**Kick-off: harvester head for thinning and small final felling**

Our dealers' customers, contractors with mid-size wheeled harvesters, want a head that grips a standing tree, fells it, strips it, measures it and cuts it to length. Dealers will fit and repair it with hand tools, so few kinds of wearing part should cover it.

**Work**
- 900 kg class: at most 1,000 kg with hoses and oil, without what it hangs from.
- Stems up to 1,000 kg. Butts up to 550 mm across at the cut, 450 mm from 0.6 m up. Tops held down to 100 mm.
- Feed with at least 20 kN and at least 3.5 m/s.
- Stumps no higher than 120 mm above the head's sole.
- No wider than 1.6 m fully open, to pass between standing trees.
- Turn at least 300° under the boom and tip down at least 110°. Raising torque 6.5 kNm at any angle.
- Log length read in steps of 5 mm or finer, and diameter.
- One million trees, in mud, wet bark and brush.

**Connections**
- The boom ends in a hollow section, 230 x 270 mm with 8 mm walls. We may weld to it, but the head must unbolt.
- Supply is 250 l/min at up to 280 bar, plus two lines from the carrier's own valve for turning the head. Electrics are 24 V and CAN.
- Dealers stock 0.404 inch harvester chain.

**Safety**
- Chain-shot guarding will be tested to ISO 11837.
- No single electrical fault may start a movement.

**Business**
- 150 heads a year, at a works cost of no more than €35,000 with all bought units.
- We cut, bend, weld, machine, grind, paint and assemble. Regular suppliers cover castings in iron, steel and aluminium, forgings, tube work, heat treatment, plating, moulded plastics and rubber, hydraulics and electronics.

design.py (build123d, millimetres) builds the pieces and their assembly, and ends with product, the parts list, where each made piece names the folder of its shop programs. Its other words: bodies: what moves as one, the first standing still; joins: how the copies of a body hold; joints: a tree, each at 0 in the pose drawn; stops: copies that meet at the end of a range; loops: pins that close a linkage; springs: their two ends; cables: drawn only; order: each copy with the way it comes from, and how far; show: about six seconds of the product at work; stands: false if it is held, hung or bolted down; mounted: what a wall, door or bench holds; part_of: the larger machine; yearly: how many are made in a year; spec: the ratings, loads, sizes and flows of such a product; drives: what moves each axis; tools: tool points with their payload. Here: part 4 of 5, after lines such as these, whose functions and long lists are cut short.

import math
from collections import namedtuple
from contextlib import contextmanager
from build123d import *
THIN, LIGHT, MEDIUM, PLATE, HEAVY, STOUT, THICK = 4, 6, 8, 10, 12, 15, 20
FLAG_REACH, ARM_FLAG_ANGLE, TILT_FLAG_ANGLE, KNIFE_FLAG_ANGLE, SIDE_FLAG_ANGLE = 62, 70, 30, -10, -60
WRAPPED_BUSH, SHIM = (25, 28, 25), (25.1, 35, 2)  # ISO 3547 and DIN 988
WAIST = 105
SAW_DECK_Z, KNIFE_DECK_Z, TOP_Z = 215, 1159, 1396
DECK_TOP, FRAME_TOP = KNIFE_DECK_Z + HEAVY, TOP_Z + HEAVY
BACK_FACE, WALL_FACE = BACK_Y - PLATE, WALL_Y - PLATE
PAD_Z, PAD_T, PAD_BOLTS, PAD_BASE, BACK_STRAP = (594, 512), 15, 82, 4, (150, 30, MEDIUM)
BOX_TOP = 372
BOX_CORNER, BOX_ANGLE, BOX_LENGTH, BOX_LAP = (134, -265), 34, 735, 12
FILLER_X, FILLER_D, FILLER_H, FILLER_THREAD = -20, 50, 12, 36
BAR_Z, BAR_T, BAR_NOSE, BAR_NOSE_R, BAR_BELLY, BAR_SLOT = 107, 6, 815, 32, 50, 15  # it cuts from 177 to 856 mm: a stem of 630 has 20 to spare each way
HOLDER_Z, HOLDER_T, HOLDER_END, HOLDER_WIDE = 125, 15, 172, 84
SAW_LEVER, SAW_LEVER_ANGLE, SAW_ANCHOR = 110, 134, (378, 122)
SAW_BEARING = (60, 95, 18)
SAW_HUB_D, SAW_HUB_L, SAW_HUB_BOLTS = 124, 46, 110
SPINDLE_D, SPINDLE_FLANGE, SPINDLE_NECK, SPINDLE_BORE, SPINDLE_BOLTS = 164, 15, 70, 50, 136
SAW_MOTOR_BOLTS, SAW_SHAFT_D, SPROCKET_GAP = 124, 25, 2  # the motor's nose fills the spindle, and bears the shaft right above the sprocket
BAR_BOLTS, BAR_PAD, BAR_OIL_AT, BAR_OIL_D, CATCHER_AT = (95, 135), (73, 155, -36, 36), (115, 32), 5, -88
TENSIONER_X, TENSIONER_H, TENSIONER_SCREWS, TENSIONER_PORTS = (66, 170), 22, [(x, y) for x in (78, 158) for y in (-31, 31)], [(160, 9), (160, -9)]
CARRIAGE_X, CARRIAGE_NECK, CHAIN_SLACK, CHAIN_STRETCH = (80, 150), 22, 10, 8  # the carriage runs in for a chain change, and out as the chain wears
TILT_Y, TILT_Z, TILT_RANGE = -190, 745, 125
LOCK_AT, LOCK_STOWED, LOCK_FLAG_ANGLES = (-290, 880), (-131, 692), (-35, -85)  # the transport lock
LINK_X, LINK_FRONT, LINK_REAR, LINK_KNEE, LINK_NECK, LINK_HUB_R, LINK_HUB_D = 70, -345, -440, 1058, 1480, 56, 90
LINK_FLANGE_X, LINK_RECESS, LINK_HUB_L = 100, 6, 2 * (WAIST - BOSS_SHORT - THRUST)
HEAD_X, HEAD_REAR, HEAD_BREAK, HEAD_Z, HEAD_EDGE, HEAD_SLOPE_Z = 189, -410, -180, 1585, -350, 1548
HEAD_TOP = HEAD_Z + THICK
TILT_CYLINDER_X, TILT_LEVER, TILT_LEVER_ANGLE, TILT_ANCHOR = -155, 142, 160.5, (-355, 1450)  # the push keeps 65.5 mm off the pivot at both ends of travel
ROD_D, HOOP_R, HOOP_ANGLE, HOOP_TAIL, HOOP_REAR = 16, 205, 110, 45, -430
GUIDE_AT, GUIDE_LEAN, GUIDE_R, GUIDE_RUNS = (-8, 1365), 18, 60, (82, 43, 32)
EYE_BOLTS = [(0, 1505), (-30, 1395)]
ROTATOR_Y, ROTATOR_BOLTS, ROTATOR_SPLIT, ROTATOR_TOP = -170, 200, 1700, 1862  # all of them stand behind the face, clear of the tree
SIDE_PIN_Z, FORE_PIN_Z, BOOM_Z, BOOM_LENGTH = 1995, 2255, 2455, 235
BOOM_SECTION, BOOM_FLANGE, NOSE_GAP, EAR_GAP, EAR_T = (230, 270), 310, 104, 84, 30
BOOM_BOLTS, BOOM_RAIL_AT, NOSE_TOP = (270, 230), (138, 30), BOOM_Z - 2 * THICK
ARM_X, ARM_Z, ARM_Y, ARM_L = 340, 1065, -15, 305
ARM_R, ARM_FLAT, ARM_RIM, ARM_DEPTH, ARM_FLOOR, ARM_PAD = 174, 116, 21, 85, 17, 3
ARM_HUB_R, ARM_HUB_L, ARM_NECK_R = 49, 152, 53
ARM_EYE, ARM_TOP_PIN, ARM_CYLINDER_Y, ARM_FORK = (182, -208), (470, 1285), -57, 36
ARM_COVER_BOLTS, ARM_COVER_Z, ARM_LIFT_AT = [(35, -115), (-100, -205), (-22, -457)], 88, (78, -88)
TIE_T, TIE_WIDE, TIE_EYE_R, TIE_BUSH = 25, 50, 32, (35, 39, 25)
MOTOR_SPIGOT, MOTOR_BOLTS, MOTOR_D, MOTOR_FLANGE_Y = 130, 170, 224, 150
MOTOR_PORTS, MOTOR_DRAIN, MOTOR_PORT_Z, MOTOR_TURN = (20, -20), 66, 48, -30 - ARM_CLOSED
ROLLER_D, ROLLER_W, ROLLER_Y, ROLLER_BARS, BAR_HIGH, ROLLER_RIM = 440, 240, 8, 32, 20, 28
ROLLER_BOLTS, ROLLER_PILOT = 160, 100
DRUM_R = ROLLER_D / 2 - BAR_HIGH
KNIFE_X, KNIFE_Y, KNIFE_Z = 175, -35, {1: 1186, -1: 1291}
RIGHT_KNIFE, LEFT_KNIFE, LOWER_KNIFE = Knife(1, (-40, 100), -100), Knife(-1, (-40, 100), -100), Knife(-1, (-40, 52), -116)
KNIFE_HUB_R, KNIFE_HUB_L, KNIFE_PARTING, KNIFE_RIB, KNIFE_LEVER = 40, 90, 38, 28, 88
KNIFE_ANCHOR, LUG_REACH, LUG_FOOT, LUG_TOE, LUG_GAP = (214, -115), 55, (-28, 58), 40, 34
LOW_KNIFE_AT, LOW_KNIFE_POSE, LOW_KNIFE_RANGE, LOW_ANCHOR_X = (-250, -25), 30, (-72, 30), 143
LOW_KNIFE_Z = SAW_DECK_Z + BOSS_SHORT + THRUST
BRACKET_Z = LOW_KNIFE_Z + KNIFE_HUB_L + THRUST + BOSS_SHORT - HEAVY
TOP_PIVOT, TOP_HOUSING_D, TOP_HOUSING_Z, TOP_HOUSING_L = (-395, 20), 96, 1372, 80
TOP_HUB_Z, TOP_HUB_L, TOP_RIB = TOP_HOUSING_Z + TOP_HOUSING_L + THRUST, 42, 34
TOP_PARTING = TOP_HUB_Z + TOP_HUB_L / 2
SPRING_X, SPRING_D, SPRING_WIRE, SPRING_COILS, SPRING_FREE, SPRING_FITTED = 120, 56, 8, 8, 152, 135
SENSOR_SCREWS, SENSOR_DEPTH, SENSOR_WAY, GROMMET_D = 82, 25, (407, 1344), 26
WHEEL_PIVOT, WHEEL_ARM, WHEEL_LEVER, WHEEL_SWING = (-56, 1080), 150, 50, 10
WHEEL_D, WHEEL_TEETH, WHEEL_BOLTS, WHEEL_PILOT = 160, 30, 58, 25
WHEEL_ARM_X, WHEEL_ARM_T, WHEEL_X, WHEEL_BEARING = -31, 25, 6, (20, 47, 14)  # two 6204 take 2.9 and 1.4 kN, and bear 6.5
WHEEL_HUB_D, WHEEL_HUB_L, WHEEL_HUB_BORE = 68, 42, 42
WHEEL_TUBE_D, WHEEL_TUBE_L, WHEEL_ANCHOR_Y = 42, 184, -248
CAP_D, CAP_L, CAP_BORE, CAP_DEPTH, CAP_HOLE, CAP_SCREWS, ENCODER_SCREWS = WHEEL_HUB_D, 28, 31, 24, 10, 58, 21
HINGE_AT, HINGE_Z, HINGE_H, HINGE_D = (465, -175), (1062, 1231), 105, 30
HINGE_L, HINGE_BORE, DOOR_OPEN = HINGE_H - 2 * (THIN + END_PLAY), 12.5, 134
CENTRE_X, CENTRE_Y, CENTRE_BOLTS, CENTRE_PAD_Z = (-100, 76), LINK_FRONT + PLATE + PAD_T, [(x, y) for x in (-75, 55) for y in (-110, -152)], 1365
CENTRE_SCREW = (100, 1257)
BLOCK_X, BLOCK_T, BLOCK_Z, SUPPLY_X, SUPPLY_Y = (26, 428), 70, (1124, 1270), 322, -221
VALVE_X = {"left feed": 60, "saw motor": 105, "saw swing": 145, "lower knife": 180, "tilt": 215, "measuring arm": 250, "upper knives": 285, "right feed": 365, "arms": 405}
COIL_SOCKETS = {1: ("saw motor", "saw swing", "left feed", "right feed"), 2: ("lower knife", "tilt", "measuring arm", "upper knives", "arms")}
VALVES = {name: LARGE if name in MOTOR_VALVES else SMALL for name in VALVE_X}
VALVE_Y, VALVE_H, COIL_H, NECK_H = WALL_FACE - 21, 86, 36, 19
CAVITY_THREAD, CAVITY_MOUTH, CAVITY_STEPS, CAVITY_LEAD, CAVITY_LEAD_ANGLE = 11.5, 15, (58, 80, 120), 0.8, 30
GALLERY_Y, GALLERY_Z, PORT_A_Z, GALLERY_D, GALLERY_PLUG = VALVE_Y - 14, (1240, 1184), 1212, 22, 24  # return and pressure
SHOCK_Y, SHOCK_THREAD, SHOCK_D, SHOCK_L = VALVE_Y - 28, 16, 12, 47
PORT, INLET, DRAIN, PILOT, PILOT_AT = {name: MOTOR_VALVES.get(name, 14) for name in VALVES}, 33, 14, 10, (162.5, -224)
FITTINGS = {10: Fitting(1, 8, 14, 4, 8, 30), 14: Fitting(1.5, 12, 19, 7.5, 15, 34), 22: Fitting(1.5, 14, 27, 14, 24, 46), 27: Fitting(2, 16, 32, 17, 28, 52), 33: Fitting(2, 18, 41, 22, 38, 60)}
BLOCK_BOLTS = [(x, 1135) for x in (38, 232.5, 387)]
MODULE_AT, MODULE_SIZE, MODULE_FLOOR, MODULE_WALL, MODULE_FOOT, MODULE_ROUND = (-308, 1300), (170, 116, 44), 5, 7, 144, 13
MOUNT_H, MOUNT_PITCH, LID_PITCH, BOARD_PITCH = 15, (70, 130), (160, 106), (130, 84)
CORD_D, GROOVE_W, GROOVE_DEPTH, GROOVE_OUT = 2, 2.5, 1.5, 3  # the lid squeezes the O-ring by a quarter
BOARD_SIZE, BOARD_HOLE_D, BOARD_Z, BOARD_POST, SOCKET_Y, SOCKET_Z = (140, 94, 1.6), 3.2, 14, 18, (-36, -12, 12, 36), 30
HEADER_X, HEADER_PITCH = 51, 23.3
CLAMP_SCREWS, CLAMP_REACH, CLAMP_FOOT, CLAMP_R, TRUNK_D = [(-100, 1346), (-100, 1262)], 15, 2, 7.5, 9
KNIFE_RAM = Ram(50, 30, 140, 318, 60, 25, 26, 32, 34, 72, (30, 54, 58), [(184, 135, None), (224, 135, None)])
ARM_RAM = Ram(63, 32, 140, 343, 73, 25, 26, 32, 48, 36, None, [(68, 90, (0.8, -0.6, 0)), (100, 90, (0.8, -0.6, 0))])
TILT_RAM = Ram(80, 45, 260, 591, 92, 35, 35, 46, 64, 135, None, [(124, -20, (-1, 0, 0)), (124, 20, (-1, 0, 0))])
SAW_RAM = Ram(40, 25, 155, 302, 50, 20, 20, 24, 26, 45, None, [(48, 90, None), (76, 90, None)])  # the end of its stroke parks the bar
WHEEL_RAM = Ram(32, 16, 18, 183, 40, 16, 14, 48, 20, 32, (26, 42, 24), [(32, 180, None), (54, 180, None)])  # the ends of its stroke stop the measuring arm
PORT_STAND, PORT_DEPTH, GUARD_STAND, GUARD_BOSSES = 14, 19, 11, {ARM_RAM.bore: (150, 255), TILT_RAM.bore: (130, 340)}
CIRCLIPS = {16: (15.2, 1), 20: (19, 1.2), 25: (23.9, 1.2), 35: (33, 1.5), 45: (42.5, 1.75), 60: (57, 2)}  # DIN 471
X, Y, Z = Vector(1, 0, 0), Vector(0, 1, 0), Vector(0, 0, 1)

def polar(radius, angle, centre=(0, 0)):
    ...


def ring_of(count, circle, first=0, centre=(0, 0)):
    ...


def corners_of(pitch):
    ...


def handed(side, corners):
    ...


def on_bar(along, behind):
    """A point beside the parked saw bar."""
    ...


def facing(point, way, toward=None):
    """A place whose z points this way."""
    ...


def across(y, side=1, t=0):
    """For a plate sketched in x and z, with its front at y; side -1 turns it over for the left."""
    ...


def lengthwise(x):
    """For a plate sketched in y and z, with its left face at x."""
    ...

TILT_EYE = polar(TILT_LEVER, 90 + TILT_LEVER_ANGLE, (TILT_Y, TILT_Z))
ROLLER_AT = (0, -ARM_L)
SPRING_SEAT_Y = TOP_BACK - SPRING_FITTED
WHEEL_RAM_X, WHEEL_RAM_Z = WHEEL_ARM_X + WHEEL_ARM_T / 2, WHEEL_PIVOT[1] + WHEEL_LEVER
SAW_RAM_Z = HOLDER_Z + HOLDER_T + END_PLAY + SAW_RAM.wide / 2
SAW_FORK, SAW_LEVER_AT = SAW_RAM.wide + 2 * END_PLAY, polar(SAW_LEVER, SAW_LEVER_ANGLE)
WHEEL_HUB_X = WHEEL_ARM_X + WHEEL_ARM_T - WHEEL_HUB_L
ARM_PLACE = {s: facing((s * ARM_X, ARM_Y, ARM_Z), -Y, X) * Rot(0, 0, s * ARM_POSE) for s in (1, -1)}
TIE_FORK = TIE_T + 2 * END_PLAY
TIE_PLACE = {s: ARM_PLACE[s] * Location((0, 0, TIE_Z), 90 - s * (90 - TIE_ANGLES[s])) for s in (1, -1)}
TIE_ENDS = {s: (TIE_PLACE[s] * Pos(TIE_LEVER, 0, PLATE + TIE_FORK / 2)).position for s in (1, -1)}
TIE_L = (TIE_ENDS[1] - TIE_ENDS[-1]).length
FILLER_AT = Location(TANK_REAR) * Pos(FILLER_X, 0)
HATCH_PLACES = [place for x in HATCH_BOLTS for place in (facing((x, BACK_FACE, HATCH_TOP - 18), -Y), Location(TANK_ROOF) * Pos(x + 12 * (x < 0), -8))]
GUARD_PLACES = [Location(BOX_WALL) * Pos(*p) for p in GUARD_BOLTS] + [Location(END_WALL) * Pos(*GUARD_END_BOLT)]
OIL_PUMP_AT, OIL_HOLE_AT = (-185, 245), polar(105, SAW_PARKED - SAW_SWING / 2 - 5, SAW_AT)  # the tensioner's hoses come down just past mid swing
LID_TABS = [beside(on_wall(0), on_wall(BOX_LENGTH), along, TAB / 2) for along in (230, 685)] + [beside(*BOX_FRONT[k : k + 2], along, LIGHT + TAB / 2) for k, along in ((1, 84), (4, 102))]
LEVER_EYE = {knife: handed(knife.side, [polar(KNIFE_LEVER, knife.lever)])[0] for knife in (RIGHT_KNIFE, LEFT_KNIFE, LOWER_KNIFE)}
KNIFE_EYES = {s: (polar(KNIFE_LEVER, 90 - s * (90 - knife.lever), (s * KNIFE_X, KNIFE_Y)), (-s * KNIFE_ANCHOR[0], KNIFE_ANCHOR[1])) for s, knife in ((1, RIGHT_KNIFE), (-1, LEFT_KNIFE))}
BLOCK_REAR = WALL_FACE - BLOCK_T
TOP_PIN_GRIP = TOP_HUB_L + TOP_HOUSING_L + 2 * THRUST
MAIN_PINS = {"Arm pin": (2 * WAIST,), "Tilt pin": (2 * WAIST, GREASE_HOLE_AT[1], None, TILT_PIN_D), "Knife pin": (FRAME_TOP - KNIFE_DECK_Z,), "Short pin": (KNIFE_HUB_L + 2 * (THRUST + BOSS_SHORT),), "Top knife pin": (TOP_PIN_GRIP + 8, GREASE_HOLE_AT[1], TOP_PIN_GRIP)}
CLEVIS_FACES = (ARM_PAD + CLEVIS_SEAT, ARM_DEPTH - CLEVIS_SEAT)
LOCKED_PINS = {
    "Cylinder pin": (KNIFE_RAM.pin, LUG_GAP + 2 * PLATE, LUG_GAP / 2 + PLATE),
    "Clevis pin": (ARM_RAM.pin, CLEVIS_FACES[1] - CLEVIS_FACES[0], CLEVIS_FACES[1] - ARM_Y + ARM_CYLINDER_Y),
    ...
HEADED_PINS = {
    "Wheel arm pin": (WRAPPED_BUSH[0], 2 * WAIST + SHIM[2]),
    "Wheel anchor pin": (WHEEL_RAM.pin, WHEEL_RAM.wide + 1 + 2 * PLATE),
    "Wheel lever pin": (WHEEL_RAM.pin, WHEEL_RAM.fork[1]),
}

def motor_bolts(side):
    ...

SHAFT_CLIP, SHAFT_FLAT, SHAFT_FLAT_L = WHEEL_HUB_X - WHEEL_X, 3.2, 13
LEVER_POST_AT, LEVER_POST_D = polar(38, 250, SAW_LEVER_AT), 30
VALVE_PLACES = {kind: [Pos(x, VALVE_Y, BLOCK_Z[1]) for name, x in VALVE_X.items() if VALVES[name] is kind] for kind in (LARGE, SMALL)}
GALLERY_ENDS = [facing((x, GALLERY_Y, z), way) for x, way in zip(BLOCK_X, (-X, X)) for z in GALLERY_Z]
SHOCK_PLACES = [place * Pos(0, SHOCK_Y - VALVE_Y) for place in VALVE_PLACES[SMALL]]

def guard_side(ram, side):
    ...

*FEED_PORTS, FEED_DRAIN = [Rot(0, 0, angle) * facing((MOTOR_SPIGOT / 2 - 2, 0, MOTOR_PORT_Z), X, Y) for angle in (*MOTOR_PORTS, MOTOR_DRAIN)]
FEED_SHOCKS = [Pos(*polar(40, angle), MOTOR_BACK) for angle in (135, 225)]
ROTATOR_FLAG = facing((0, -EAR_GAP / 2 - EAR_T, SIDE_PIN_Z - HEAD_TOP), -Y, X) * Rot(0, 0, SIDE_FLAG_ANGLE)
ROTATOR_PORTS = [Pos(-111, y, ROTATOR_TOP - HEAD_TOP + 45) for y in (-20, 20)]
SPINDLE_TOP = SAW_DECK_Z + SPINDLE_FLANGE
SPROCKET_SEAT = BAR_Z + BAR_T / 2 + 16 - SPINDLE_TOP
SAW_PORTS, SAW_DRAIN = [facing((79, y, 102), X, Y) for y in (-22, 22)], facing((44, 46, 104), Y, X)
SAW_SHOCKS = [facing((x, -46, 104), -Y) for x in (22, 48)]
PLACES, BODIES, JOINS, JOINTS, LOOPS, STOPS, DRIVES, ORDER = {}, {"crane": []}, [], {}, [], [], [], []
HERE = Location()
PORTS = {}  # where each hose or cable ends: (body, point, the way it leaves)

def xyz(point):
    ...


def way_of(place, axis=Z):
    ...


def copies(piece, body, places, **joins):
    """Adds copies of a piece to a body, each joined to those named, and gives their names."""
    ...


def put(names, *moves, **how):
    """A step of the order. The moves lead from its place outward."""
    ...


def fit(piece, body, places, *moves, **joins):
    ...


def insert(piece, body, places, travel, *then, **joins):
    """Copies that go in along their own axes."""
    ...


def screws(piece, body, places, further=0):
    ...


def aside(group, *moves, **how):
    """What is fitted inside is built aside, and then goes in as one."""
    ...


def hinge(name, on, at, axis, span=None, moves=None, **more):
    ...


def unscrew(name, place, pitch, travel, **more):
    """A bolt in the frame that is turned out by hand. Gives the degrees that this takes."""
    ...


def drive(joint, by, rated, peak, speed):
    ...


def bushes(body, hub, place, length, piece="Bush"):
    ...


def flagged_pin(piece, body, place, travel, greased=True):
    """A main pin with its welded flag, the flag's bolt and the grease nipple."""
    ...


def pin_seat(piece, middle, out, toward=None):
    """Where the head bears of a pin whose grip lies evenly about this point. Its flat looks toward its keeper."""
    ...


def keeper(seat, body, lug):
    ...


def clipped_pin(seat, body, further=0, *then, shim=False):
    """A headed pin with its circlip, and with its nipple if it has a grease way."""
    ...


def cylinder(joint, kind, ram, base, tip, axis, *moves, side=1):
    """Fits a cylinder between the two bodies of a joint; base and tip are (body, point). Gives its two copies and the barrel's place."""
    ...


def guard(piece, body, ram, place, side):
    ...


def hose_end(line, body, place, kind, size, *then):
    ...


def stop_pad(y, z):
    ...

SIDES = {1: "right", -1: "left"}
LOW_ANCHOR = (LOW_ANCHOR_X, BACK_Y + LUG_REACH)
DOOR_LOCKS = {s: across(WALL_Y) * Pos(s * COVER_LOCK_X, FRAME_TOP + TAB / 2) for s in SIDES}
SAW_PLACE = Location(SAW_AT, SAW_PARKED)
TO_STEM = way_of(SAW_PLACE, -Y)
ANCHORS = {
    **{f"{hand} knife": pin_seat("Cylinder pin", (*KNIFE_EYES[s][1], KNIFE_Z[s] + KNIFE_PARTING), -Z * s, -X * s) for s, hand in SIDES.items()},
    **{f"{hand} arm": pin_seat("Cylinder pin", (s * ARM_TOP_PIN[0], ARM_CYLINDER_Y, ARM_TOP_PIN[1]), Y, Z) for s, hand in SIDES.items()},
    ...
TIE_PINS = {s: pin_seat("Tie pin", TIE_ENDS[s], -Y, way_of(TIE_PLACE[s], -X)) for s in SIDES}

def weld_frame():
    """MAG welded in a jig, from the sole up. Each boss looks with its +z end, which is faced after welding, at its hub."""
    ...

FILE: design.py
def fit_measuring_unit():
    arm, wheel, wide = "measuring arm", "measuring wheel", WHEEL_BEARING[2]
    axle = lengthwise(WHEEL_HUB_X) * Pos(WHEEL_PIVOT[0], WHEEL_PIVOT[1] - WHEEL_ARM)
    seat, cap = axle * Pos(0, 0, -SHAFT_CLIP), axle * Rot(180, 0, 0)
    encoder = cap * Pos(0, 0, CAP_DEPTH)
    with aside("measuring unit", -Y * 38, -Z * 152, -Y * 300):
        plate = fit("Wheel arm", arm, lengthwise(WHEEL_ARM_X) * Pos(*WHEEL_PIVOT))
        tube = fit("Wheel tube", arm, lengthwise(-WHEEL_TUBE_L / 2) * Pos(*WHEEL_PIVOT), X * 120, weld=plate)
        hub = fit("Wheel hub", arm, axle, -X * 30, weld=plate)
        insert("Wrapped bush", arm, [facing((s * (WHEEL_TUBE_L / 2 - WRAPPED_BUSH[2]), *WHEEL_PIVOT), X * s) for s in SIDES], 30, press=tube)
        first = axle * Pos(0, 0, WHEEL_HUB_L - wide)
        inner = copies("Wheel bearing inner", wheel, first)
        put(inner + copies("Wheel bearing outer", arm, first, press=hub), X * 20)
        shaft = fit("Wheel shaft", wheel, seat, X * 70, press=inner)  # a tube through the hub's open end backs the inner ring
        put(copies("Wheel bearing inner", wheel, axle, press=shaft) + copies("Wheel bearing outer", arm, axle, press=hub), -X * 35)  # pressed by both rings, with the shaft's flange on the anvil
        fit("Circlip 20", wheel, axle, -X * 20, snap=shaft)
        fit("Measuring wheel", wheel, seat, X * 20)
        screws("Cap screw M8x20", wheel, [seat * Pos(*p, HEAVY) for p in ring_of(8, WHEEL_BOLTS)])
        with aside("encoder", -X * 30):
            fit("Encoder cap", arm, cap)
            put(copies("Encoder", arm, encoder) + copies("Encoder hub", wheel, encoder), X * 30)
            screws("Cap screw M3x10", arm, [cap * Pos(*p, CAP_L) for p in ring_of(3, ENCODER_SCREWS)])
        screws("Cap screw M4x35", arm, [cap * Pos(*p, CAP_L) for p in ring_of(4, CAP_SCREWS, 45)])
    clipped_pin(pin_seat("Wheel arm pin", (SHIM[2] / 2, *WHEEL_PIVOT), -X), "frame", shim=True)
    base, tip = (WHEEL_RAM_X, WHEEL_ANCHOR_Y, WHEEL_RAM_Z), (WHEEL_RAM_X, WHEEL_PIVOT[0], WHEEL_RAM_Z)
    unit, _ = cylinder(arm, ("Wheel barrel", "Wheel rod"), WHEEL_RAM, ("frame", base), (arm, tip), -X, -Y * 250)
    clipped_pin(pin_seat("Wheel anchor pin", base, -X), "frame")
    clipped_pin(pin_seat("Wheel lever pin", tip, -X), arm)
    drive(arm, unit, 220, 400, 100)  # 32/16, pulling at 75 and 140 bar: 1.5 kN on the wheel
    PORTS["length"] = (arm, (encoder * Pos(0, 0, 4)).position, -X)


def fit_knife(name, kind, place, anchor, axis, pin, flag, travel):
    """Cylinder first, from the knife's side; then the knife, from the front."""
    base, eye = Vector(*anchor, place.position.Z + KNIFE_PARTING), place * Pos(*LEVER_EYE[kind], KNIFE_PARTING)
    tip = eye.position
    unit, _ = cylinder(name, ("Knife barrel", "Knife rod"), KNIFE_RAM, ("frame", base), (name, tip), axis, X * math.copysign(720, (tip - base).X))
    clipped_pin(ANCHORS[name], "frame", 90)
    with aside(name, way_of(place, Y) * 220):
        casting = fit(name.capitalize(), name, place)
        bushes(name, casting, place, KNIFE_HUB_L)
        insert("Wrapped bush", name, [eye * Pos(0, 0, -WRAPPED_BUSH[2] / 2)], 30, press=casting)
    flagged_pin(pin, "frame", flag, travel)
    clipped_pin(pin_seat("Cylinder pin", tip, way_of(ANCHORS[name].place), base - tip), f"{name} rod", 90)
    drive(name, unit, 1550, 2300, 100)  # 50/30, closing at 170 and 250 bar, on a lever of 47 mm at least


def fit_knives():
    toward = (*polar(1, KNIFE_FLAG_ANGLE), 0)
    for kind, z in ((RIGHT_KNIFE, KNIFE_DECK_Z), (LEFT_KNIFE, FRAME_TOP)):
        s = kind.side
        flag = facing((s * KNIFE_X, KNIFE_Y, z), -Z * s, toward)
        fit_knife(f"{SIDES[s]} knife", kind, Pos(s * KNIFE_X, KNIFE_Y, KNIFE_Z[s]), KNIFE_EYES[s][1], Z * s, "Knife pin", flag, 260)
    flag = facing((*LOW_KNIFE_AT, BRACKET_Z + HEAVY), Z, toward)
    fit_knife("lower knife", LOWER_KNIFE, Location((*LOW_KNIFE_AT, LOW_KNIFE_Z), LOW_KNIFE_POSE), LOW_ANCHOR, Z, "Short pin", flag, 150)

    fit("Top knife spring", "frame", facing((SPRING_X, SPRING_SEAT_Y, TOP_PARTING), Y), Y * 70)
    fit("Top knife", "top knife", Pos(*TOP_PIVOT, TOP_PARTING), -X * 30, Z * 100)
    flag = facing((*TOP_PIVOT, TOP_HUB_Z + TOP_HUB_L), Z, toward)
    flagged_pin("Top knife pin", "top knife", flag, 145)
    fit("Circlip 45", "top knife", flag * Pos(0, 0, -TOP_PIN_GRIP), -Z * 12, snap=["Top knife pin-1"])
    fit("Sensor magnet", "top knife", flag * facing((0, 0, -MAIN_PINS["Top knife pin"][0]), -Z), -Z * 14)
    cup = Pos(*TOP_PIVOT, TOP_HOUSING_Z)
    fit("Angle sensor", "frame", cup, -Z * 20)
    screws("Cap screw M6x25", "frame", [cup * facing((*p, -14), -Z) for p in ring_of(2, SENSOR_SCREWS)])
    PORTS["top knife"] = ("frame", Vector(-SENSOR_WAY[0], TOP_PIVOT[1] - 28, TOP_HOUSING_Z - SENSOR_DEPTH + 4), -Y)
    insert("Grommet", "frame", [facing((-SENSOR_WAY[0], y, SENSOR_WAY[1]), -Y) for y in (WALL_FACE, ARM_CYLINDER_Y - LUG_GAP / 2 - PLATE, ARM_CYLINDER_Y + LUG_GAP / 2)], 16)


def fit_arm(s):
    hand, place = SIDES[s], ARM_PLACE[s]
    arm, roller = f"{hand} arm", f"{hand} roller"
    motor = place * Location(ROLLER_AT, 90 - s * (90 - MOTOR_TURN))
    flange, middle = (motor * Pos(0, 0, ARM_Y - y) for y in (MOTOR_FLANGE_Y, ROLLER_Y + ROLLER_W / 2))
    base, tip = (s * ARM_TOP_PIN[0], ARM_CYLINDER_Y, ARM_TOP_PIN[1]), (place * Pos(s * ARM_EYE[0], ARM_EYE[1], ARM_Y - ARM_CYLINDER_Y)).position
    clevis = pin_seat("Clevis pin", (tip.X, ARM_Y - sum(CLEVIS_FACES) / 2, tip.Z), -Y, -Z)
    with aside(arm, (X * s - Z) * 100, X * s * 250):
        casting = fit(f"{hand.title()} arm", arm, place)
        levers = [fit("Tie lever", arm, TIE_PLACE[s] * Pos(0, 0, z), -Y * 60, weld=casting) for z in (0, PLATE + TIE_FORK)]
        keeper(TIE_PINS[s], arm, levers[1])
        keeper(clevis, arm, casting)
        bushes(arm, casting, place, ARM_HUB_L)
        unit = put(copies("Feed motor", arm, motor) + copies("Feed motor shaft", roller, flange), Y * 90)
        screws("Cap screw M16x40", arm, [place * Pos(*p, ARM_FLOOR - 1) for p in motor_bolts(s)])
        insert("Shock valve", arm, [motor * seat for seat in FEED_SHOCKS], SHOCK_L + 2)
        for k, port in enumerate(FEED_PORTS[::-s]):
            hose_end((roller, k), arm, motor * port * Rot(0, 0, 90 - 45 * s), "Elbow", PORT[f"{hand} feed"], -Y * 70)
        hose_end((roller, "drain"), arm, motor * FEED_DRAIN * Rot(0, 0, 155), "Banjo", DRAIN, -Y * 70)
        fit("Motor cover", arm, place * Pos(0, 0, ARM_COVER_Z + THIN * (s < 0)) * Rot(0, 90 - 90 * s, 0), -Y * 30)
        screws("Bolt M10x16", arm, [place * Pos(*p, ARM_COVER_Z + THIN) for p in handed(s, ARM_COVER_BOLTS)])
    flagged_pin("Arm pin", "frame", facing((s * ARM_X, HEAVY, ARM_Z), Y, (s * polar(1, ARM_FLAG_ANGLE)[0], 0, polar(1, ARM_FLAG_ANGLE)[1])), 220)
    drive(roller, unit, 2500, 2800, 1070)  # 700 cm3 at 250 and 280 bar less a tenth, and 125 l/min: both feed with 23 kN at 4.1 m/s

    unit, barrel = cylinder(arm, (f"{hand.title()} arm barrel", f"{hand.title()} arm rod"), ARM_RAM, ("frame", base), (arm, tip), -Y, X * s * 150, side=s)
    clipped_pin(ANCHORS[arm], "frame")
    clipped_pin(clevis, arm)
    guard("Arm guard", f"{arm} barrel", ARM_RAM, barrel, s)
    if s < 0:
        PORTS["diameter"] = (f"{arm} barrel", (barrel * Pos(ARM_RAM.neck + 5, 0, ARM_RAM.tube / 2)).position, -Y)
    if s > 0:
        drive(arm, unit, 5600, 8800, 50)  # 63/32, closing at 160 and 250 bar, on a lever of 114 mm at least

    with aside(roller, Y * 260):
        drum = fit("Drum", roller, middle * Pos(0, 0, -ROLLER_W / 2))
        fit("Roller web", roller, flange * Pos(0, 0, -HEAVY), Y * 110, weld=drum)
        insert("Roller rim", roller, [middle * Rot(turn, 0, 0) * Pos(0, 0, ROLLER_W / 2 - MEDIUM) for turn in (0, 180)], 15, weld=drum)
        bars = [middle * Rot(0, 0, 360 * k / ROLLER_BARS) * Rot(180 * k, 0, 0) * facing((DRUM_R, -MEDIUM / 2, 0), Y, Z) for k in range(ROLLER_BARS)]
        fit("Tooth bar", roller, bars, Y * 250, weld=drum)
    screws("Bolt M12x30", roller, [flange * facing((*p, -HEAVY), -Z) for p in ring_of(8, ROLLER_BOLTS)])


def fit_tie_rod():
    """It crosses the line of the pivots, so that the arms open alike."""
    way = (TIE_ENDS[1] - TIE_ENDS[-1]).normalized()
    place = facing((TIE_ENDS[1] + TIE_ENDS[-1] + Y * TIE_T) / 2, -Y, way)
    with aside("tie rod", -way * 720):
        rod = fit("Tie rod", "tie rod", place)
        insert("Tie bush", "tie rod", [place * Pos(s * TIE_L / 2, 0) for s in SIDES], 30, press=rod)
    for s, hand in SIDES.items():
        clipped_pin(TIE_PINS[s], f"{hand} arm", 30)
    hinge("tie rod", "right arm", TIE_ENDS[1], Y, (-35, 20))
    LOOPS.append({"between": ["tie rod", "left arm"], "at": xyz(TIE_ENDS[-1]), "axis": xyz(Y)})


def fit_saw():
    at = lambda z, x=0, y=0: SAW_PLACE * Pos(x, y, z)
    below = lambda z, x=0, y=0: at(z, x, y) * Rot(180, 0, 0)
    top = HOLDER_Z + HOLDER_T
    fit("Shot guard", "frame", HERE, TO_STEM * 400)
    screws("Bolt M12x20", "frame", [place * Pos(0, 0, MEDIUM) for place in GUARD_PLACES])
    base, tip = Vector(*on_bar(*SAW_ANCHOR), SAW_RAM_Z), at(SAW_RAM_Z, *SAW_LEVER_AT).position
    lever = pin_seat("Saw lever pin", at(HOLDER_Z + LOCKED_PINS["Saw lever pin"][1] / 2, *SAW_LEVER_AT).position, -Z, way_of(SAW_PLACE, X))
    unit, barrel = cylinder("saw swing", ("Saw barrel", "Saw rod"), SAW_RAM, ("frame", base), ("saw", tip), Z, TO_STEM * 450)
    spindle = fit("Saw spindle", "frame", at(SAW_DECK_Z), Z * 250)
    screws("Bolt M10x25", "frame", [at(SPINDLE_TOP, *p) for p in ring_of(4, SPINDLE_BOLTS, 45)], 150)
    with aside("saw hub", -Z * 60, TO_STEM * 300):
        hub = fit("Saw hub", "saw", at(top))
        for z in (top + SAW_BEARING[2], top):
            put(copies("Saw bearing inner", "frame", at(z), press=spindle) + copies("Saw bearing outer", "saw", at(z), press=hub), -Z * 40)
    fit("Circlip 60", "frame", at(top), -Z * 10, snap=spindle)
    with aside("bar holder", -Z * 42, TO_STEM * 300, aside={unit[1]: xyz((base - tip).normalized() * 70)}):  # the rod is pushed in meanwhile
        holder = fit("Bar holder", "saw", at(HOLDER_Z))
        post = fit("Lever post", "saw", at(top, *LEVER_POST_AT), Z * 10, weld=holder)
        fit("Lever cheek", "saw", at(top + SAW_FORK), Z * 10, weld=post)
        keeper(lever, "saw", holder)
        put(copies("Tensioner", "saw", at(top)) + copies("Bar carriage", "bar", at(top)), way_of(SAW_PLACE, X) * 110)
        screws("Cap screw M8x35", "saw", [at(top + TENSIONER_H, *p) for p in TENSIONER_SCREWS])
        fit("Chain catcher", "saw", at(HOLDER_Z, CATCHER_AT), -Z * 10)
        screws("Bolt M10x30", "saw", [at(top, CATCHER_AT)])
    screws("Cap screw M8x30", "saw", [below(HOLDER_Z, *p) for p in ring_of(6, SAW_HUB_BOLTS, 30)])
    clipped_pin(ANCHORS["saw swing"], "frame", 170)
    clipped_pin(lever, "saw", 10, way_of(SAW_PLACE, X) * 300, TO_STEM * 500)
    drive("saw swing", unit, 530, 800, 120)  # 40/25, pulling at 100 and 150 bar, on a lever of 70 mm at least
    PORTS["bar"] = ("saw swing barrel", (barrel * Pos(105, 0, SAW_RAM.tube / 2)).position, Z)

    with aside("saw motor", Z * 280):
        unit = put(copies("Saw motor", "frame", at(SPINDLE_TOP)) + copies("Saw motor shaft", "sprocket", at(SPINDLE_TOP)))
        insert("Shock valve", "frame", [at(SPINDLE_TOP) * seat for seat in SAW_SHOCKS], SHOCK_L + 2)
    screws("Bolt M12x30", "frame", [at(SPINDLE_TOP + 16, *p) for p in ring_of(2, SAW_MOTOR_BOLTS, 90)], 130)
    for k, port in enumerate(SAW_PORTS):
        hose_end(("saw motor", k), "frame", at(SPINDLE_TOP) * port, "Fitting", PORT["saw motor"], Z * 70)
    hose_end(("saw motor", "drain"), "frame", at(SPINDLE_TOP) * SAW_DRAIN, "Banjo", DRAIN, Z * 70)
    drive("sprocket", unit, 68, 76, 58000)  # 19 cm3 at 250 and 280 bar less a tenth, and 185 l/min: the chain runs at 40 m/s
    fit("Drive sprocket", "sprocket", at(SPINDLE_TOP + SPROCKET_SEAT), -Z * 140)
    screws("Bolt M8x20", "sprocket", [below(SPINDLE_TOP + SPROCKET_SEAT - 34)])
    fit("Guide bar", "bar", at(BAR_Z), -Z * 30, TO_STEM * 400)
    fit("Bar clamp", "bar", at(BAR_Z - HEAVY), -Z * 30, TO_STEM * 300)
    fit("Bar sleeve", "bar", [at(BAR_Z - HEAVY, x) for x in BAR_BOLTS], -Z * 32)
    screws("Bolt M12x35", "bar", [below(BAR_Z - HEAVY, x) for x in BAR_BOLTS])
    put(copies("Saw chain", "bar", at(BAR_Z - 1)), in_place="wound")
    for k, (x, y) in enumerate(TENSIONER_PORTS):
        PORTS["tensioner", k] = ("saw", at(top + TENSIONER_H + 6, x - 12, y).position, way_of(SAW_PLACE, -X))
    STOPS.append({"joint": "tensioner", "at": -CHAIN_SLACK, "between": ["Bar carriage-1", "Tensioner-1"]})

    pump = facing((BOX_CORNER[0], *OIL_PUMP_AT), X, Z)
    fit("Oil pump", "frame", pump, X * 17, Z * 160)
    PORTS["chain oil"] = ("frame", (pump * Pos(0, 0, 76)).position, X)
    PORTS["pump drive"] = ("frame", (pump * Pos(30, 0, 40)).position, Z)
    insert("Filler cap", "frame", [FILLER_AT * Pos(0, 0, FILLER_H)], 20)


def fit_controls():
    with aside("manifold", -Y * 150):
        fit("Manifold", "frame", HERE)
        insert("Gallery plug", "frame", GALLERY_ENDS, 14)
        fit("Shock valve", "frame", SHOCK_PLACES, Z * (SHOCK_L + 2))
        for kind, places in VALVE_PLACES.items():
            fit(kind.piece, "frame", places, Z * CAVITY_STEPS[-1])
        hose_end("pressure", "frame", facing((SUPPLY_X, SUPPLY_Y, BLOCK_Z[0]), -Z, Y), "Fitting", INLET)
        hose_end("return", "frame", facing((SUPPLY_X, BLOCK_REAR, GALLERY_Z[0]), -Y, -Z), "Banjo", INLET)
        hose_end("pilot", "frame", facing((*PILOT_AT, BLOCK_Z[0]), -Z), "Fitting", PILOT)
        for name, x in VALVE_X.items():
            hose_end(("valve", name, 1), "frame", facing((x, VALVE_Y - VALVES[name].outlet, BLOCK_Z[0]), -Z, Y), "Fitting", PORT[name])
    screws("Cap screw M10x80", "frame", [facing((x, BLOCK_REAR, z), -Y) for x, z in BLOCK_BOLTS])
    for name, x in VALVE_X.items():
        hose_end(("valve", name, 0), "frame", facing((x, BLOCK_REAR, PORT_A_Z), -Y, -Z), "Banjo", PORT[name])

    case = facing((MODULE_AT[0], WALL_FACE - MOUNT_H, MODULE_AT[1]), -Y, X)
    sockets = [case * facing((MODULE_SIZE[0] / 2, y, SOCKET_Z), X) for y in SOCKET_Y]
    insert("Rubber mount", "frame", [case * Pos(*p, -MOUNT_H) for p in corners_of(MOUNT_PITCH)], 12)
    fit("Module case", "frame", case, -Y * 50)
    screws("Cap screw M6x12", "frame", [case * Pos(*p, MODULE_FLOOR) for p in corners_of(MOUNT_PITCH)])
    fit("Head board", "frame", case * Pos(0, 0, BOARD_Z), -Y * 40)
    screws("Cap screw M3x8", "frame", [case * Pos(*p, BOARD_Z + BOARD_SIZE[2]) for p in corners_of(BOARD_PITCH)])
    insert("Socket", "frame", sockets, 15)
    fit("Lid seal", "frame", case * Pos(0, 0, MODULE_SIZE[2] - GROOVE_DEPTH + CORD_D / 2), -Y * 10)
    fit("Module lid", "frame", case * Pos(0, 0, MODULE_SIZE[2]), -Y * 10)
    screws("Cap screw M4x16", "frame", [case * Pos(*p, MODULE_SIZE[2] + MEDIUM) for p in corners_of(LID_PITCH)])
    insert("Plug", "frame", sockets, 12)
    clamps = [facing((x, WALL_FACE, z), -Y, X) for x, z in CLAMP_SCREWS]
    fit("Cable clamp", "frame", clamps, -Y * 20)
    screws("Cap screw M6x12", "frame", [place * Pos(0, 0, CLAMP_FOOT) for place in clamps])
    for k, socket in enumerate(sockets):
        PORTS["module", k] = ("frame", (socket * Pos(0, 0, 44)).position, X)
        PORTS["socket", k] = ("frame", (socket * Pos(0, 0, -13)).position, -X)
        PORTS["header", k] = ("frame", (case * Pos(HEADER_X, HEADER_PITCH * (k - 1.5), BOARD_Z + BOARD_SIZE[2])).position, -Y)


def fit_covers():
    fit("Saw lid", "frame", Pos(0, 0, BOX_TOP), Z * 30)
    screws("Bolt M10x16", "frame", [Pos(0, 0, BOX_TOP + THIN) * place for place in LID_TABS])
    fit("Hatch", "frame", HERE, -Y * 80)
    screws("Bolt M10x16", "frame", [place * Pos(0, 0, THIN) for place in HATCH_PLACES])
    for z in PAD_Z:
        stop_pad(BACK_FACE, z)
    for s, hand in SIDES.items():
        door, bolt, axis, lock = f"{hand} door", f"{hand} door bolt", Pos(s * HINGE_AT[0], HINGE_AT[1]), DOOR_LOCKS[s] * Pos(0, 0, 2 * PLATE)
        with aside(door, -Y * 170):
            cover = fit(f"{hand.title()} cover", door, HERE)
            leaves = fit("Hinge leaf", door, [axis * Pos(0, 0, z + HINGE_H * (s < 0)) * Rot(0, 90 - 90 * s, 0) for z in HINGE_Z], X * s * 50, weld=cover)
            tab = fit("Door tab", door, DOOR_LOCKS[s] * Pos(0, 0, PLATE), Z * 30, weld=cover)
        for head, way in ((HINGE_Z[0], -Z), (HINGE_Z[1] + HINGE_H, Z)):
            screws("Bolt M12x120", door, [axis * facing((0, 0, head), way)])
            insert("Lock nut M12", door, [axis * facing(Z * head - way * HINGE_H, -way)], 17)
        screws("Bolt M10x20", bolt, [lock])
        undone = unscrew(bolt, lock, 1.5, 2 * PLATE + 2, comes_out=True)
        hinge(door, "frame", (s * HINGE_AT[0], HINGE_AT[1], HINGE_Z[0]), Z * s, (0, DOOR_OPEN), holds_by="hand", after={bolt: undone})
        STOPS.extend([{"joint": door, "at": 0, "between": [tab[0], "Top plate-1"]}, {"joint": door, "at": DOOR_OPEN, "between": [leaves[0], "Shoulder wall-1"]}])
    fit("Centre cover", "frame", HERE, -Y * 250)
    screws("Bolt M10x20", "frame", [Pos(*p, FRAME_TOP + PLATE) for p in CENTRE_BOLTS])
    stop_pad(CENTRE_Y, CENTRE_PAD_Z)
    screws("Bolt M10x16", "frame", [across(CENTRE_Y) * Pos(*CENTRE_SCREW)])

def fit_link():
    rotator, rear = Pos(0, ROTATOR_Y, HEAD_TOP), LINK_REAR + LINK_RECESS
    hub_place = lengthwise(-LINK_HUB_L / 2) * Pos(TILT_Y, TILT_Z)
    base, tip = (TILT_CYLINDER_X, *TILT_EYE), (TILT_CYLINDER_X, *TILT_ANCHOR)
    head_pin = pin_seat("Tilt head pin", tip, -X, Z)
    with aside("link", -Y * 600):
        web = fit("Link web", "link", HERE)
        sides = [name for s in SIDES for name in fit("Link side", "link", lengthwise(s * (LINK_X - STOUT / 2) - STOUT / 2), X * s * 30, weld=web)]
        hub = fit("Link hub", "link", hub_place, X * 160, weld=sides)
        fit("Link rib", "link", Pos(0, 0, LINK_KNEE), Y * 100, weld=sides + web)
        fit("Link flange", "link", HERE, Y * 300, weld=sides)
        top = fit("Link top", "link", Pos(0, 0, HEAD_Z), Y * 20, Z * 30, weld=sides)
        for (s, hand), side in zip(SIDES.items(), sides):
            back = fit(f"{hand.title()} head back", "link", HERE, X * s * 140, weld=[side] + top)
            if s < 0:
                fit("Anchor lug", "link", lengthwise(TILT_CYLINDER_X + TILT_RAM.wide / 2 + 1), -X * 80, weld=back + top)
            cheek = fit(f"{hand.title()} cheek", "link", HERE, X * s * 60, weld=top + back)
        keeper(head_pin, "link", cheek)
        fit("Hoop", "link", Location((0, HOOP_REAR + HOOP_R, HEAD_TOP + ROD_D / 2), -HOOP_ANGLE / 2) * Pos(-HOOP_TAIL, -HOOP_R), Z * 30, weld=top)
        fit("Hose guide", "link", Location((GUIDE_AT[0], rear, GUIDE_AT[1]), (0, -GUIDE_LEAN, 0)) * facing((0, 0, 0), -Z, -Y), -Y * 40, weld=web)
        bushes("link", hub, hub_place, LINK_HUB_L, "Tilt bush")
        fit("Eye bolt", "link", [facing((x, rear, z), -Y, Z) for x, z in EYE_BOLTS], -Y * 25)
        for x, z in EYE_BOLTS:  # over the flange's upper edge
            fit("Thin nut M12", "link", facing((x, rear + PLATE, z), Y), Y * 40, Z * (EYE_BOLTS[0][1] + 25 - z), Y * 500)
        unit = put(copies("Rotator", "rotator", rotator) + copies("Rotator shaft", "link", rotator), Z * 30)
        screws("Bolt M16x45", "link", [rotator * facing((*p, -THICK), -Z) for p in ring_of(8, ROTATOR_BOLTS, 22.5)])
        for k, port in enumerate(ROTATOR_PORTS):
            hose_end(("rotator", k), "rotator", rotator * port, "Fitting", 22)
        drive("rotator", unit, 2500, 2900, 150)  # vane motor at 250 bar
        unit, barrel = cylinder("tilt", ("Tilt barrel", "Tilt rod"), TILT_RAM, ("frame", base), ("link", tip), -X, Y * 20 - Z * 200)
        clipped_pin(head_pin, "link")
    flagged_pin("Tilt pin", "frame", lengthwise(WAIST) * Location((TILT_Y, TILT_Z), TILT_FLAG_ANGLE), 220)
    clipped_pin(ANCHORS["tilt"], "frame")
    guard("Tilt guard", "tilt barrel", TILT_RAM, barrel, 1)
    flagged_pin("Lock pin", "frame", lengthwise(WAIST) * Location(LOCK_STOWED, LOCK_FLAG_ANGLES[1]), 220, greased=False)  # stowed, as at work
    drive("tilt", unit, 7200, 8100, 80)  # 80/45, raising at 250 and 280 bar less the bushes' friction, on a lever of 65.5 mm at least


def hang_on_crane():
    fit("Cross link", "cross link", Pos(0, ROTATOR_Y, SIDE_PIN_Z), Z * 150)
    flagged_pin("Short pin", "rotator", Pos(0, ROTATOR_Y, HEAD_TOP) * ROTATOR_FLAG, 150)
    at = lambda z, x=0, y=0: Pos(x, ROTATOR_Y + y, z)
    with aside("crane nose", Z * 200):
        flange = fit("Boom flange", "crane", at(NOSE_TOP))
        plates = fit("Nose plate", "crane", [lengthwise(x) * Pos(ROTATOR_Y, FORE_PIN_Z) for x in (NOSE_GAP / 2, -NOSE_GAP / 2 - THICK)], -Z * 30, weld=flange)
        fit("Nose web", "crane", [across(ROTATOR_Y + y) * Pos(0, NOSE_TOP) for y in (130, PLATE - 130)], -Z * 250, weld=flange + plates)
    flagged_pin("Short pin", "crane", facing((-NOSE_GAP / 2 - THICK, ROTATOR_Y, FORE_PIN_Z), -X, Z), 150)
    with aside("boom", Z * 30):
        flange = fit("Boom flange", "crane", at(BOOM_Z - THICK))
        fit("Boom end", "crane", at(BOOM_Z), Z * 30, weld=flange)
        fit("Boom rail", "crane", at(BOOM_Z, *BOOM_RAIL_AT), Z * 30, weld=flange)
    screws("Bolt M16x60", "crane", [at(BOOM_Z, *p) for p in corners_of(BOOM_BOLTS)])
    fit("Lock nut M16", "crane", [at(NOSE_TOP, *p) * Rot(180, 0, 0) for p in corners_of(BOOM_BOLTS)], -Z * 22)


weld_frame()
fit_measuring_unit()
fit_knives()
fit_saw()
fit_arm(1)
fit_arm(-1)
fit_tie_rod()
fit_controls()
fit_covers()
fit_link()
hang_on_crane()


# ---------------------------------------------------------------- Hoses and harness

CABLES = []


def lay(d, *stations, finish="black rubber"):
    """A hose or cable. A station is (body, point, direction), (body, point), or a point on the frame. Gives its stations."""
    stations = [s if isinstance(s[0], str) else ("frame", s) for s in stations]
    points = [Vector(s[1]) for s in stations]
    ways = [s[2] if len(s) > 2 else (points[min(k + 1, len(points) - 1)] - points[max(k - 1, 0)]).normalized() for k, s in enumerate(stations)]
    CABLES.append({"d": d, "finish": finish, "through": [[s[0], xyz(p), xyz(way)] for s, p, way in zip(stations, points, ways)]})
    return [(s[0], p, way) for s, p, way in zip(stations, points, ways)]


def into(port):
    body, point, way = PORTS[port]
    return body, point, -way


def lay_pair(valve, work, *routes):
    """The two hoses of an axis, from its valve's ports A and B."""
    return [lay(FITTINGS[PORT[valve]].hose, PORTS["valve", valve, k], *route, into((work, k))) for k, route in enumerate(routes)]


def on_curve(curve, body, t):
    return body, curve @ t, curve % t


def stretch(curve, body, start, end):
    count = math.ceil((end - start) * curve.length / 120)
    return [on_curve(curve, body, start + (end - start) * k / count) for k in range(count + 1)]


def spiral(curve, body, start, end, d, pitch):
    """The edge of the spiral guard round a bundle."""
    count, stations = round(4 * (end - start) * curve.length / pitch), []
    for k in range(count + 1):
        _, centre, way = on_curve(curve, body, start + (end - start) * k / count)
        out = way.cross(X).normalized().rotate(Axis((0, 0, 0), way), 90 * k)
        stations.append((body, centre + out * (d / 2 - 1), (way.cross(out) * math.pi * d + way * pitch).normalized()))
    lay(SPIRAL_D, *stations, finish="black plastic")


def in_wrap(s, t, line):
    """Where feed hose 0 or 1 runs down inside an arm's spiral guard, or the drain runs up."""
    body, centre, way = on_curve(WRAPS[s], f"{SIDES[s]} arm", t)
    angle, radius, sense = {0: (180, 13, 1), 1: (0, 13, 1), "drain": (90 * s, 19, -1)}[line]
    return body, centre + way.cross(Y).cross(way).normalized().rotate(Axis((0, 0, 0), way), angle) * radius, way * sense


def in_bundle(x, y):
    """Where a line enters the main bundle's lower end, beside its middle."""
    return "frame", BUNDLE @ 1 + Vector(x, y, -15), -Z


BUNDLE_D, WRAP_D, SPIRAL_D = 96, 54, 7
BUNDLE = Spline((-75, -450, BOOM_Z + BOOM_LENGTH), (-130, -480, 2292), (-177, -500, 1963), (-197, -510, 1701), (-172, -510, 1506), (-109, -516, 1332), (-20, -550, 1087), (70, -565, 874), (160, -520, 725), (230, -415, 680), (280, -300, 735), (296, -255, 860), (300, -252, 965))
WRAPS = {s: Spline(*handed(s, [(380, -240, 1010), (422, -215, 925), (478, -160, 860)])) for s in SIDES}
# The bundle's hoses slide in its spiral, and it slides in the guide. Its first clamp is 2 m up the boom, so it can wind round the rotator;
# below the guide 1.3 m of it span 0.96 at full tilt
lay(BUNDLE_D, *stretch(BUNDLE, "crane", 0, 0.34), *stretch(BUNDLE, "link", 0.5, 0.89), *stretch(BUNDLE, "frame", 0.98, 1))
spiral(BUNDLE, "crane", 0, 0.34, BUNDLE_D, 42)
spiral(BUNDLE, "link", 0.5, 0.89, BUNDLE_D, 42)

# Hoses bend at three diameters' radius or more, and lie loose
lay(FITTINGS[INLET].hose, PORTS["pressure"], in_bundle(14, 24))
lay(FITTINGS[INLET].hose, PORTS["return"], in_bundle(12, -22))
for k, y in enumerate((ROTATOR_Y - 20, ROTATOR_Y + 20)):
    lay(20, PORTS["rotator", k], ("rotator", (-135, y, 2060)), *[("crane", (x, y, z)) for x, z in ((-165, 2250), (-175, 2435), (-130, BOOM_Z + BOOM_LENGTH))])
for s, hand in SIDES.items():
    lay(WRAP_D, *stretch(WRAPS[s], f"{hand} arm", 0, 1))
    spiral(WRAPS[s], f"{hand} arm", 0, 1, WRAP_D, 30)
lay_pair("right feed", "right roller", [(375, -260, 1085), in_wrap(1, 0.35, 0), in_wrap(1, 0.85, 0)], [in_wrap(1, 0.55, 1)])
lay_pair("left feed", "left roller",
    [(30, -265, 1080), (-45, -245, 1050), (-160, -215, 1100), (-265, -245, 1095), (-345, -250, 1025), in_wrap(-1, 0.35, 0), in_wrap(-1, 0.85, 0)],
    [(20, -195, 990), (-70, -190, 973), (-185, -200, 1050), (-250, -205, 1055), (-330, -210, 1010), in_wrap(-1, 0.55, 1)])
lay_pair("measuring arm", "measuring arm",
    [(210, -280, 1115), (135, -300, 1135), (70, -290, 1245), (0, -245, 1245)],
    [(205, -210, 1020), (125, -235, 1030), (35, -240, 1095), (-105, -275, 1120), (-140, -250, 1195), (-70, -210, 1235)])
lay_pair("lower knife", "lower knife",
    [(155, -260, 1070), (90, -265, 990), (10, -205, 895), (-25, -120, 780), (-35, -70, 570), (-40, -35, 410)],
    [(145, -210, 1000), (55, -225, 950), (5, -185, 905), (-35, -115, 810), (-55, -75, 575), (-75, -30, 390)])
lay_pair("saw swing", "saw swing",
    [(130, -260, 1080), (90, -220, 920), (65, -130, 820), (65, -100, 575), (70, -125, 390), (120, -130, 335), (220, -100, 305), (290, -90, 255)],
    [(120, -205, 1015), (75, -155, 930), (70, -75, 810), (65, -50, 575), (75, -30, 365), (125, -40, 310), (250, -45, 285), (315, -50, 250)])
SAW_HOSES = lay_pair("saw motor", "saw motor",
    [(75, -260, 1060), (40, -225, 980), (35, -110, 855), (10, -80, 550), (25, -100, 410), (115, -105, 340), (245, -55, 325)],
    [(65, -185, 940), (60, -100, 810), (30, -50, 580), (30, -70, 405), (125, -60, 325), (285, 10, 355)])
# The tilt hoses hang in a loop, which unrolls as the barrel swings back
lay_pair("tilt", "tilt",
    [(190, -263, 1097), (124, -283, 1043), (6, -255, 1001), (-106, -197, 953), (-181, -135, 848), (-221, -116, 739), (-213, -118, 694), (-183, -145, 670), (-149, -177, 682)],
    [(179, -234, 1019), (100, -229, 1009), (-9, -220, 1041), (-112, -207, 968), (-226, -148, 866), (-264, -117, 738), (-255, -118, 694), (-224, -145, 670), (-191, -176, 681)])
# Both arms hang on one valve, both upper knives on another, and the three case drains join one line; the tees aren't drawn
lay_pair("arms", "right arm",
    [(420, -260, 1060), (420, -195, 995), (430, -120, 1040)],
    [(415, -190, 1025), (450, -140, 1010), (470, -100, 1055)])
lay_pair("arms", "left arm",
    [(375, -285, 1110), (315, -300, 1085), (80, -285, 1095), (-30, -285, 1095), (-195, -220, 1080), (-310, -220, 1120), (-395, -235, 1065), (-430, -160, 1015), (-450, -95, 1065)],
    [(375, -190, 1020), (295, -185, 1005), (175, -190, 1025), (-30, -190, 1065), (-135, -190, 1080), (-295, -225, 1135), (-385, -255, 1060), (-435, -190, 1000), (-460, -120, 1035)])
KNIFE_HOSES = lay_pair("upper knives", "right knife",
    [(220, -275, 1100), (130, -285, 1120), (35, -300, 1195), (-20, -270, 1250), (-30, -205, 1275)],
    [(240, -235, 1016), (165, -290, 1049), (70, -300, 1115), (10, -285, 1175), (-15, -255, 1240), (-5, -205, 1275)])
lay(FITTINGS[PORT["upper knives"]].hose, KNIFE_HOSES[0][2], (52, -300, 1237), (27, -265, 1278), (27, -184, 1280), into(("left knife", 0)))
lay(FITTINGS[PORT["upper knives"]].hose, KNIFE_HOSES[1][3], (-12, -298, 1224), (-25, -283, 1265), (-25, -247, 1286), (-14, -184, 1281), into(("left knife", 1)))
for motor, route in (
    ("right roller", [("right arm", (490, -116, 822)), ("right arm", (496, -158, 864)), in_wrap(1, 0.6, "drain"), in_wrap(1, 0.3, "drain"), (396, -271, 1040), (339, -299, 1060), (285, -292, 1023)]),
    ("left roller", [("left arm", (-535, -140, 785)), in_wrap(-1, 0.8, "drain"), in_wrap(-1, 0.3, "drain"), (-375, -240, 1025), (-280, -255, 1110), (-175, -265, 1100), (-45, -280, 1065), (140, -300, 1030), (230, -285, 1020)]),
    ("saw motor", [(310, 0, 350), (215, -45, 355), (110, -40, 350), (55, -55, 405), (50, -85, 565), (45, -100, 735), (55, -175, 865), (85, -245, 950), (145, -265, 1020), (225, -255, 1025)]),
):
    lay(FITTINGS[DRAIN].hose, PORTS[motor, "drain"], *route, in_bundle(-24, -14))
# The saw motor's line works the oil pump, and the pressure gallery the tensioner. Under the deck their hoses are at their longest as drawn, with the saw parked.
THROUGH_DECK = [("frame", (*polar(4.3, angle, OIL_HOLE_AT), SAW_DECK_Z), -Z) for angle in (90, 270)]
lay(FITTINGS[PILOT].hose, PORTS["pump drive"], (200, -180, 315), (250, -150, 330), (235, -85, 325), SAW_HOSES[0][7])
lay(FITTINGS[PILOT].hose, PORTS["chain oil"], (260, -125, 245), (320, 5, 250), (370, 135, 260), (395, 205, 260), THROUGH_DECK[0], into(("tensioner", 0)))
lay(FITTINGS[PILOT].hose, PORTS["pilot"], (110, -210, 990), (80, -140, 885), (85, -60, 760), (55, -40, 580), (65, -35, 350), (140, -20, 295), (285, 80, 275), (370, 185, 265), THROUGH_DECK[1], into(("tensioner", 1)))

# Supply: 24 V from the carrier, behind the cab's stop button and door switch. It comes down the bundle with the CAN pair to socket 1,
# and passes the board's 7 A fuse. The board makes 5 V (0.3 A) for its first controller and the sensors, and apart from that for the second controller.
# Each coil hangs between its own high-side and its own low-side switch, which limit current and heat.
# One controller works the high sides and the other the low sides, each by its own reading of CAN; either one stops the coils.
# Their current is measured on shunts and pulsed to 0.6 A at most, and seven are on at once (4.2 A).
# Socket 2: 8 coils of saw and feed, on 16 cores. Socket 3: the other 10 coils, on 20 cores.
# Socket 4: length encoder, top knife sensor, and the position sensors in the left arm's and the saw's cylinders.
# The rotator's valve is the carrier's. Closed valves hold the driven axes, and there are no brakes; at zero set pressure the tilt floats.
# The tilt works at 100 bar. The driver can call for full pressure once for every hundred trees, which spares the welds.
HARNESS = {"finish": "black plastic"}
for k in range(len(SOCKET_Y)):
    lay(3, PORTS["socket", k], into(("header", k)), **HARNESS)  # two flat rows of cores
SENSOR_CLAMP, SUPPLY_CLAMP = [("frame", Vector(x, WALL_FACE - CLAMP_R, z - CLAMP_REACH), X) for x, z in CLAMP_SCREWS]
lay(TRUNK_D, PORTS["module", 0], SUPPLY_CLAMP, (-35, -210, 1230), (-20, -275, 1185), (10, -290, 1150), (120, -300, 1050), (225, -300, 1030), in_bundle(-10, -38), **HARNESS)
for socket, names in COIL_SOCKETS.items():  # each coil's two-core lead runs behind the valves, in its socket's sheath
    trunk = lambda x: ("frame", (x, VALVE_Y - 54, BLOCK_Z[1] + 30 + 11 * socket), X)
    lay(TRUNK_D, PORTS["module", socket], trunk(-60), trunk(max(VALVE_X[name] for name in names) - 30), **HARNESS)
    for name in names:
        for coil in (40, 52):
            lay(4, PORTS["module", socket], trunk(-60), trunk(VALVE_X[name] - 30), ("frame", (VALVE_X[name], VALVE_Y - 30, BLOCK_Z[1] + coil), Y), **HARNESS)
SPLICE = ("frame", SENSOR_CLAMP[1] + X * 12, X)
through_wall = lambda y, up: ("frame", (-SENSOR_WAY[0], y, SENSOR_WAY[1] + up), Y)
lay(TRUNK_D, PORTS["module", 3], SENSOR_CLAMP, SPLICE, **HARNESS)
lay(5, SPLICE, (-60, -220, 1355), (-120, -260, 1370), (-355, -255, 1350), (-405, -240, 1340), through_wall(-185, 2), through_wall(-80, 2), into("top knife"), **HARNESS)
lay(5, SPLICE, (-60, -225, 1350), (-120, -250, 1365), (-370, -260, 1350), (-410, -230, 1345), through_wall(-185, -4), (-425, -140, 1325), (-460, -125, 1265), into("diameter"), **HARNESS)
lay(4, SPLICE, (-65, -190, 1290), (-85, -215, 1165), (-80, -250, 1010), (-60, -175, 930), (-87, -120, 930), into("length"), **HARNESS)
lay(5, SPLICE, (-60, -190, 1290), (-100, -220, 1145), (-75, -255, 1025), (-45, -195, 915), (-10, -115, 780), (30, -110, 565), (55, -30, 345), (110, -35, 270), (285, -30, 260), (330, -35, 240), into("bar"), **HARNESS)


# ---------------------------------------------------------------- Pieces

RED, GREY, BLACK = "#e8402a paint", "#c8c8c4 paint", "#1c1c1e paint"
S355, WEAR, ALLOY, C45, AL = "structural steel S355", "wear steel 450 HB", "alloy steel 42CrMo4", "steel C45", "aluminium 6061-T6"
# Frame, saw box, link and bar holder take wear and blows, which wants a yield of 700 or more: weldable wear plate, the strongest in stock
# The welds, not the grade, set the sections of frame and link. At shoulders, horns, bosses, ears and lugs, and all over the link, they go right through and their toes are ground.
MADE = {
    (WEAR, RED): "Saw sole, Saw tail, Saw wall, Saw deck, Face plate, Side plate, Waist rib, Back plate, Back strap, Back gusset, Knife bracket, Knife lug, Anchor rib, Knife bridge, Saw lug, Tilt lug, Tank side, Shoulder wall, Knife deck, Wing doubler, Right shoulder web, Left shoulder web, Rear cheek, Front cheek, Nose guard, Top plate, Stop strut, Knife stop",
    (WEAR, GREY): "Link web, Link side, Link rib, Link flange, Link top, Right head back, Left head back, Right cheek, Left cheek, Anchor lug, Tie lever, Tie rod",
    (S355, RED): "Saw front, Saw lid, Anchor boss, Short boss, Long boss, Tilt boss, Lock boss, Wheel lug, Oil tank, Tank boss, Filler neck, Bolt tab, Hinge barrel, Top housing, Spring seat, Spring guide, Hatch",
    (S355, GREY): "Hoop, Hose guide, Right cover, Left cover, Hinge leaf, Door tab, Motor cover, Arm guard, Tilt guard, Wheel arm, Wheel tube, Wheel hub, Flag, Pin keeper",
    (S355, BLACK): "Centre cover, Drum, Roller web, Roller rim, Boom flange, Nose plate, Nose web, Boom end, Boom rail, Lever post",
    (S355, "zinc steel"): "Bar clamp, Chain catcher",
    (WEAR, BLACK): "Shot guard, Bar holder, Lever cheek",
    (WEAR, "steel"): "Tooth bar, Measuring wheel",
    ("cast steel", GREY): "Right arm, Left arm",
    (ALLOY, GREY): "Right knife, Left knife, Lower knife, Link hub",
    (ALLOY, "#4a5060 paint"): "Top knife",
    (ALLOY, "steel"): ", ".join([*MAIN_PINS, *LOCKED_PINS, "Lock pin", "Tilt bush"]),
    (ALLOY, "zinc steel"): ", ".join(HEADED_PINS),
    (C45, "zinc steel"): "Wheel shaft, Bar sleeve, Saw spindle, Saw hub, Manifold",
    ("phosphor bronze", "bronze"): "Bush",
    ("spring steel", BLACK): "Top knife spring",
    (AL, "aluminium"): "Encoder cap, Module case, Module lid",
    ("FR4", "green"): "Head board",
}
PIECES = {name: {"folder": name.lower().replace(" ", "_"), "material": material, "finish": finish} for (material, finish), names in MADE.items() for name in names.split(", ")}


def thread(place, d, pitch, length, male=False):
    """A thread that runs down from a place."""
    return {"male": male, "d": d, "pitch": pitch, "from": xyz(place.position), "to": xyz((place * Pos(0, 0, -length)).position)}


def port_threads(places, size):
    return [thread(place, size, FITTINGS[size].pitch, PORT_DEPTH) for place in places]


def shock_threads(places):
    return [thread(place, SHOCK_THREAD, 1.5, CAVITY_THREAD + 2) for place in places]


def buy(piece, sold_as, grams, finish="zinc steel", material="steel", *threads, **more):
    PIECES[piece] = {"bought": sold_as, "material": material, "finish": finish, "grams": grams, **({"threads": list(threads)} if threads else {}), **more}


def buy_cylinder(name, ram, barrel, rod, side=1, extra=""):
    sold_as = f"hydraulic cylinder {ram.bore}/{ram.rod} x {ram.stroke}, 280 bar, bushed eyes{extra}"
    way = Y * guard_side(ram, side)
    buy(f"{name} barrel", sold_as, barrel, GREY, "steel", *[thread(facing(X * x + way * (ram.tube / 2 + GUARD_STAND), way), 8, 1.25, GUARD_STAND) for x in GUARD_BOSSES.get(ram.bore, ())])
    buy(f"{name} rod", sold_as, rod, "chrome")


# Bolts are of class 10.9. Thread locker holds every screw but those of the doors, the bar and the lock pin's flag.
for name in PLACES:
    for kind, standard in (("Bolt M", "ISO4017 M"), ("Cap screw M", "ISO4762 M"), ("Lock nut M", "ISO7040 M"), ("Thin nut M", "ISO4035 M")):
        if name.startswith(kind):
            PIECES[name] = {"bought": name.replace(kind, standard)}
for d, (floor, t) in CIRCLIPS.items():
    buy(f"Circlip {d}", f"shaft circlip DIN 471 {d} x {t}, groove {floor} x {t + 0.1:g}", round(d * d * t / 400, 1), "blackened spring steel", "spring steel", flexible=True)
for size, sizes in FITTINGS.items():
    for kind, sold_as in (("Fitting", "stud coupling and swivel hose end"), ("Elbow", "stud coupling and swivel hose elbow"), ("Banjo", "banjo hose end and hollow bolt")):
        if f"{kind} M{size}" in PLACES:
            buy(f"{kind} M{size}", f"hydraulic {sold_as}, ISO 9974 M{size}", size**3 // 60, "zinc steel", "steel", thread(HERE, size, sizes.pitch, sizes.stud - 1, True))
for ring_name, grams in (("inner", 14), ("outer", 25)):
    PIECES[f"Wheel bearing {ring_name}"] = {"bought": "BEARING 6204"}  # the sealed kind, 6204-2RS
    buy(f"Saw bearing {ring_name}", "deep groove ball bearing 6012-2RS, 60 x 95 x 18", 11 * grams, "steel", "bearing steel")
buy_cylinder("Knife", KNIFE_RAM, 2600, 2200)
buy_cylinder("Right arm", ARM_RAM, 4500, 2600)
buy_cylinder("Left arm", ARM_RAM, 4600, 2600, -1, ", with position sensor")
buy_cylinder("Tilt", TILT_RAM, 9200, 8000, 1, ", cushioned")
buy_cylinder("Saw", SAW_RAM, 1900, 1400, 1, ", with position sensor")
buy_cylinder("Wheel", WHEEL_RAM, 1100, 400)
FEED_MOTOR, ROTATOR, SAW_MOTOR = "radial piston hydraulic motor 700 cm3, 280 bar", "rotator, hydraulic vane motor 2500 Nm, 100 kN", "bent-axis hydraulic saw motor 19 cm3, 280 bar, long nose with front roller bearing"
buy("Feed motor", FEED_MOTOR, 36000, BLACK, "cast iron", *[thread(Pos(*p), 16, 2, 30) for p in ring_of(6, MOTOR_BOLTS)], *port_threads(FEED_PORTS, PORT["left feed"]), *port_threads([FEED_DRAIN], DRAIN), *shock_threads(FEED_SHOCKS))
buy("Feed motor shaft", FEED_MOTOR, 9000, "blackened steel", "steel", *[thread(Pos(*p, THICK), 12, 1.75, THICK) for p in ring_of(8, ROLLER_BOLTS)])
buy("Rotator", ROTATOR, 42000, BLACK, "steel", thread(ROTATOR_FLAG * Pos(FLAG_REACH, 0), 12, 1.75, 18), *port_threads(ROTATOR_PORTS, 22))
buy("Rotator shaft", ROTATOR, 26000, BLACK, "steel", *[thread(Pos(*p, 32), 16, 2, 32) for p in ring_of(8, ROTATOR_BOLTS, 22.5)])
buy("Cross link", "crane link with swing damper, 45 mm pins", 24000, BLACK)
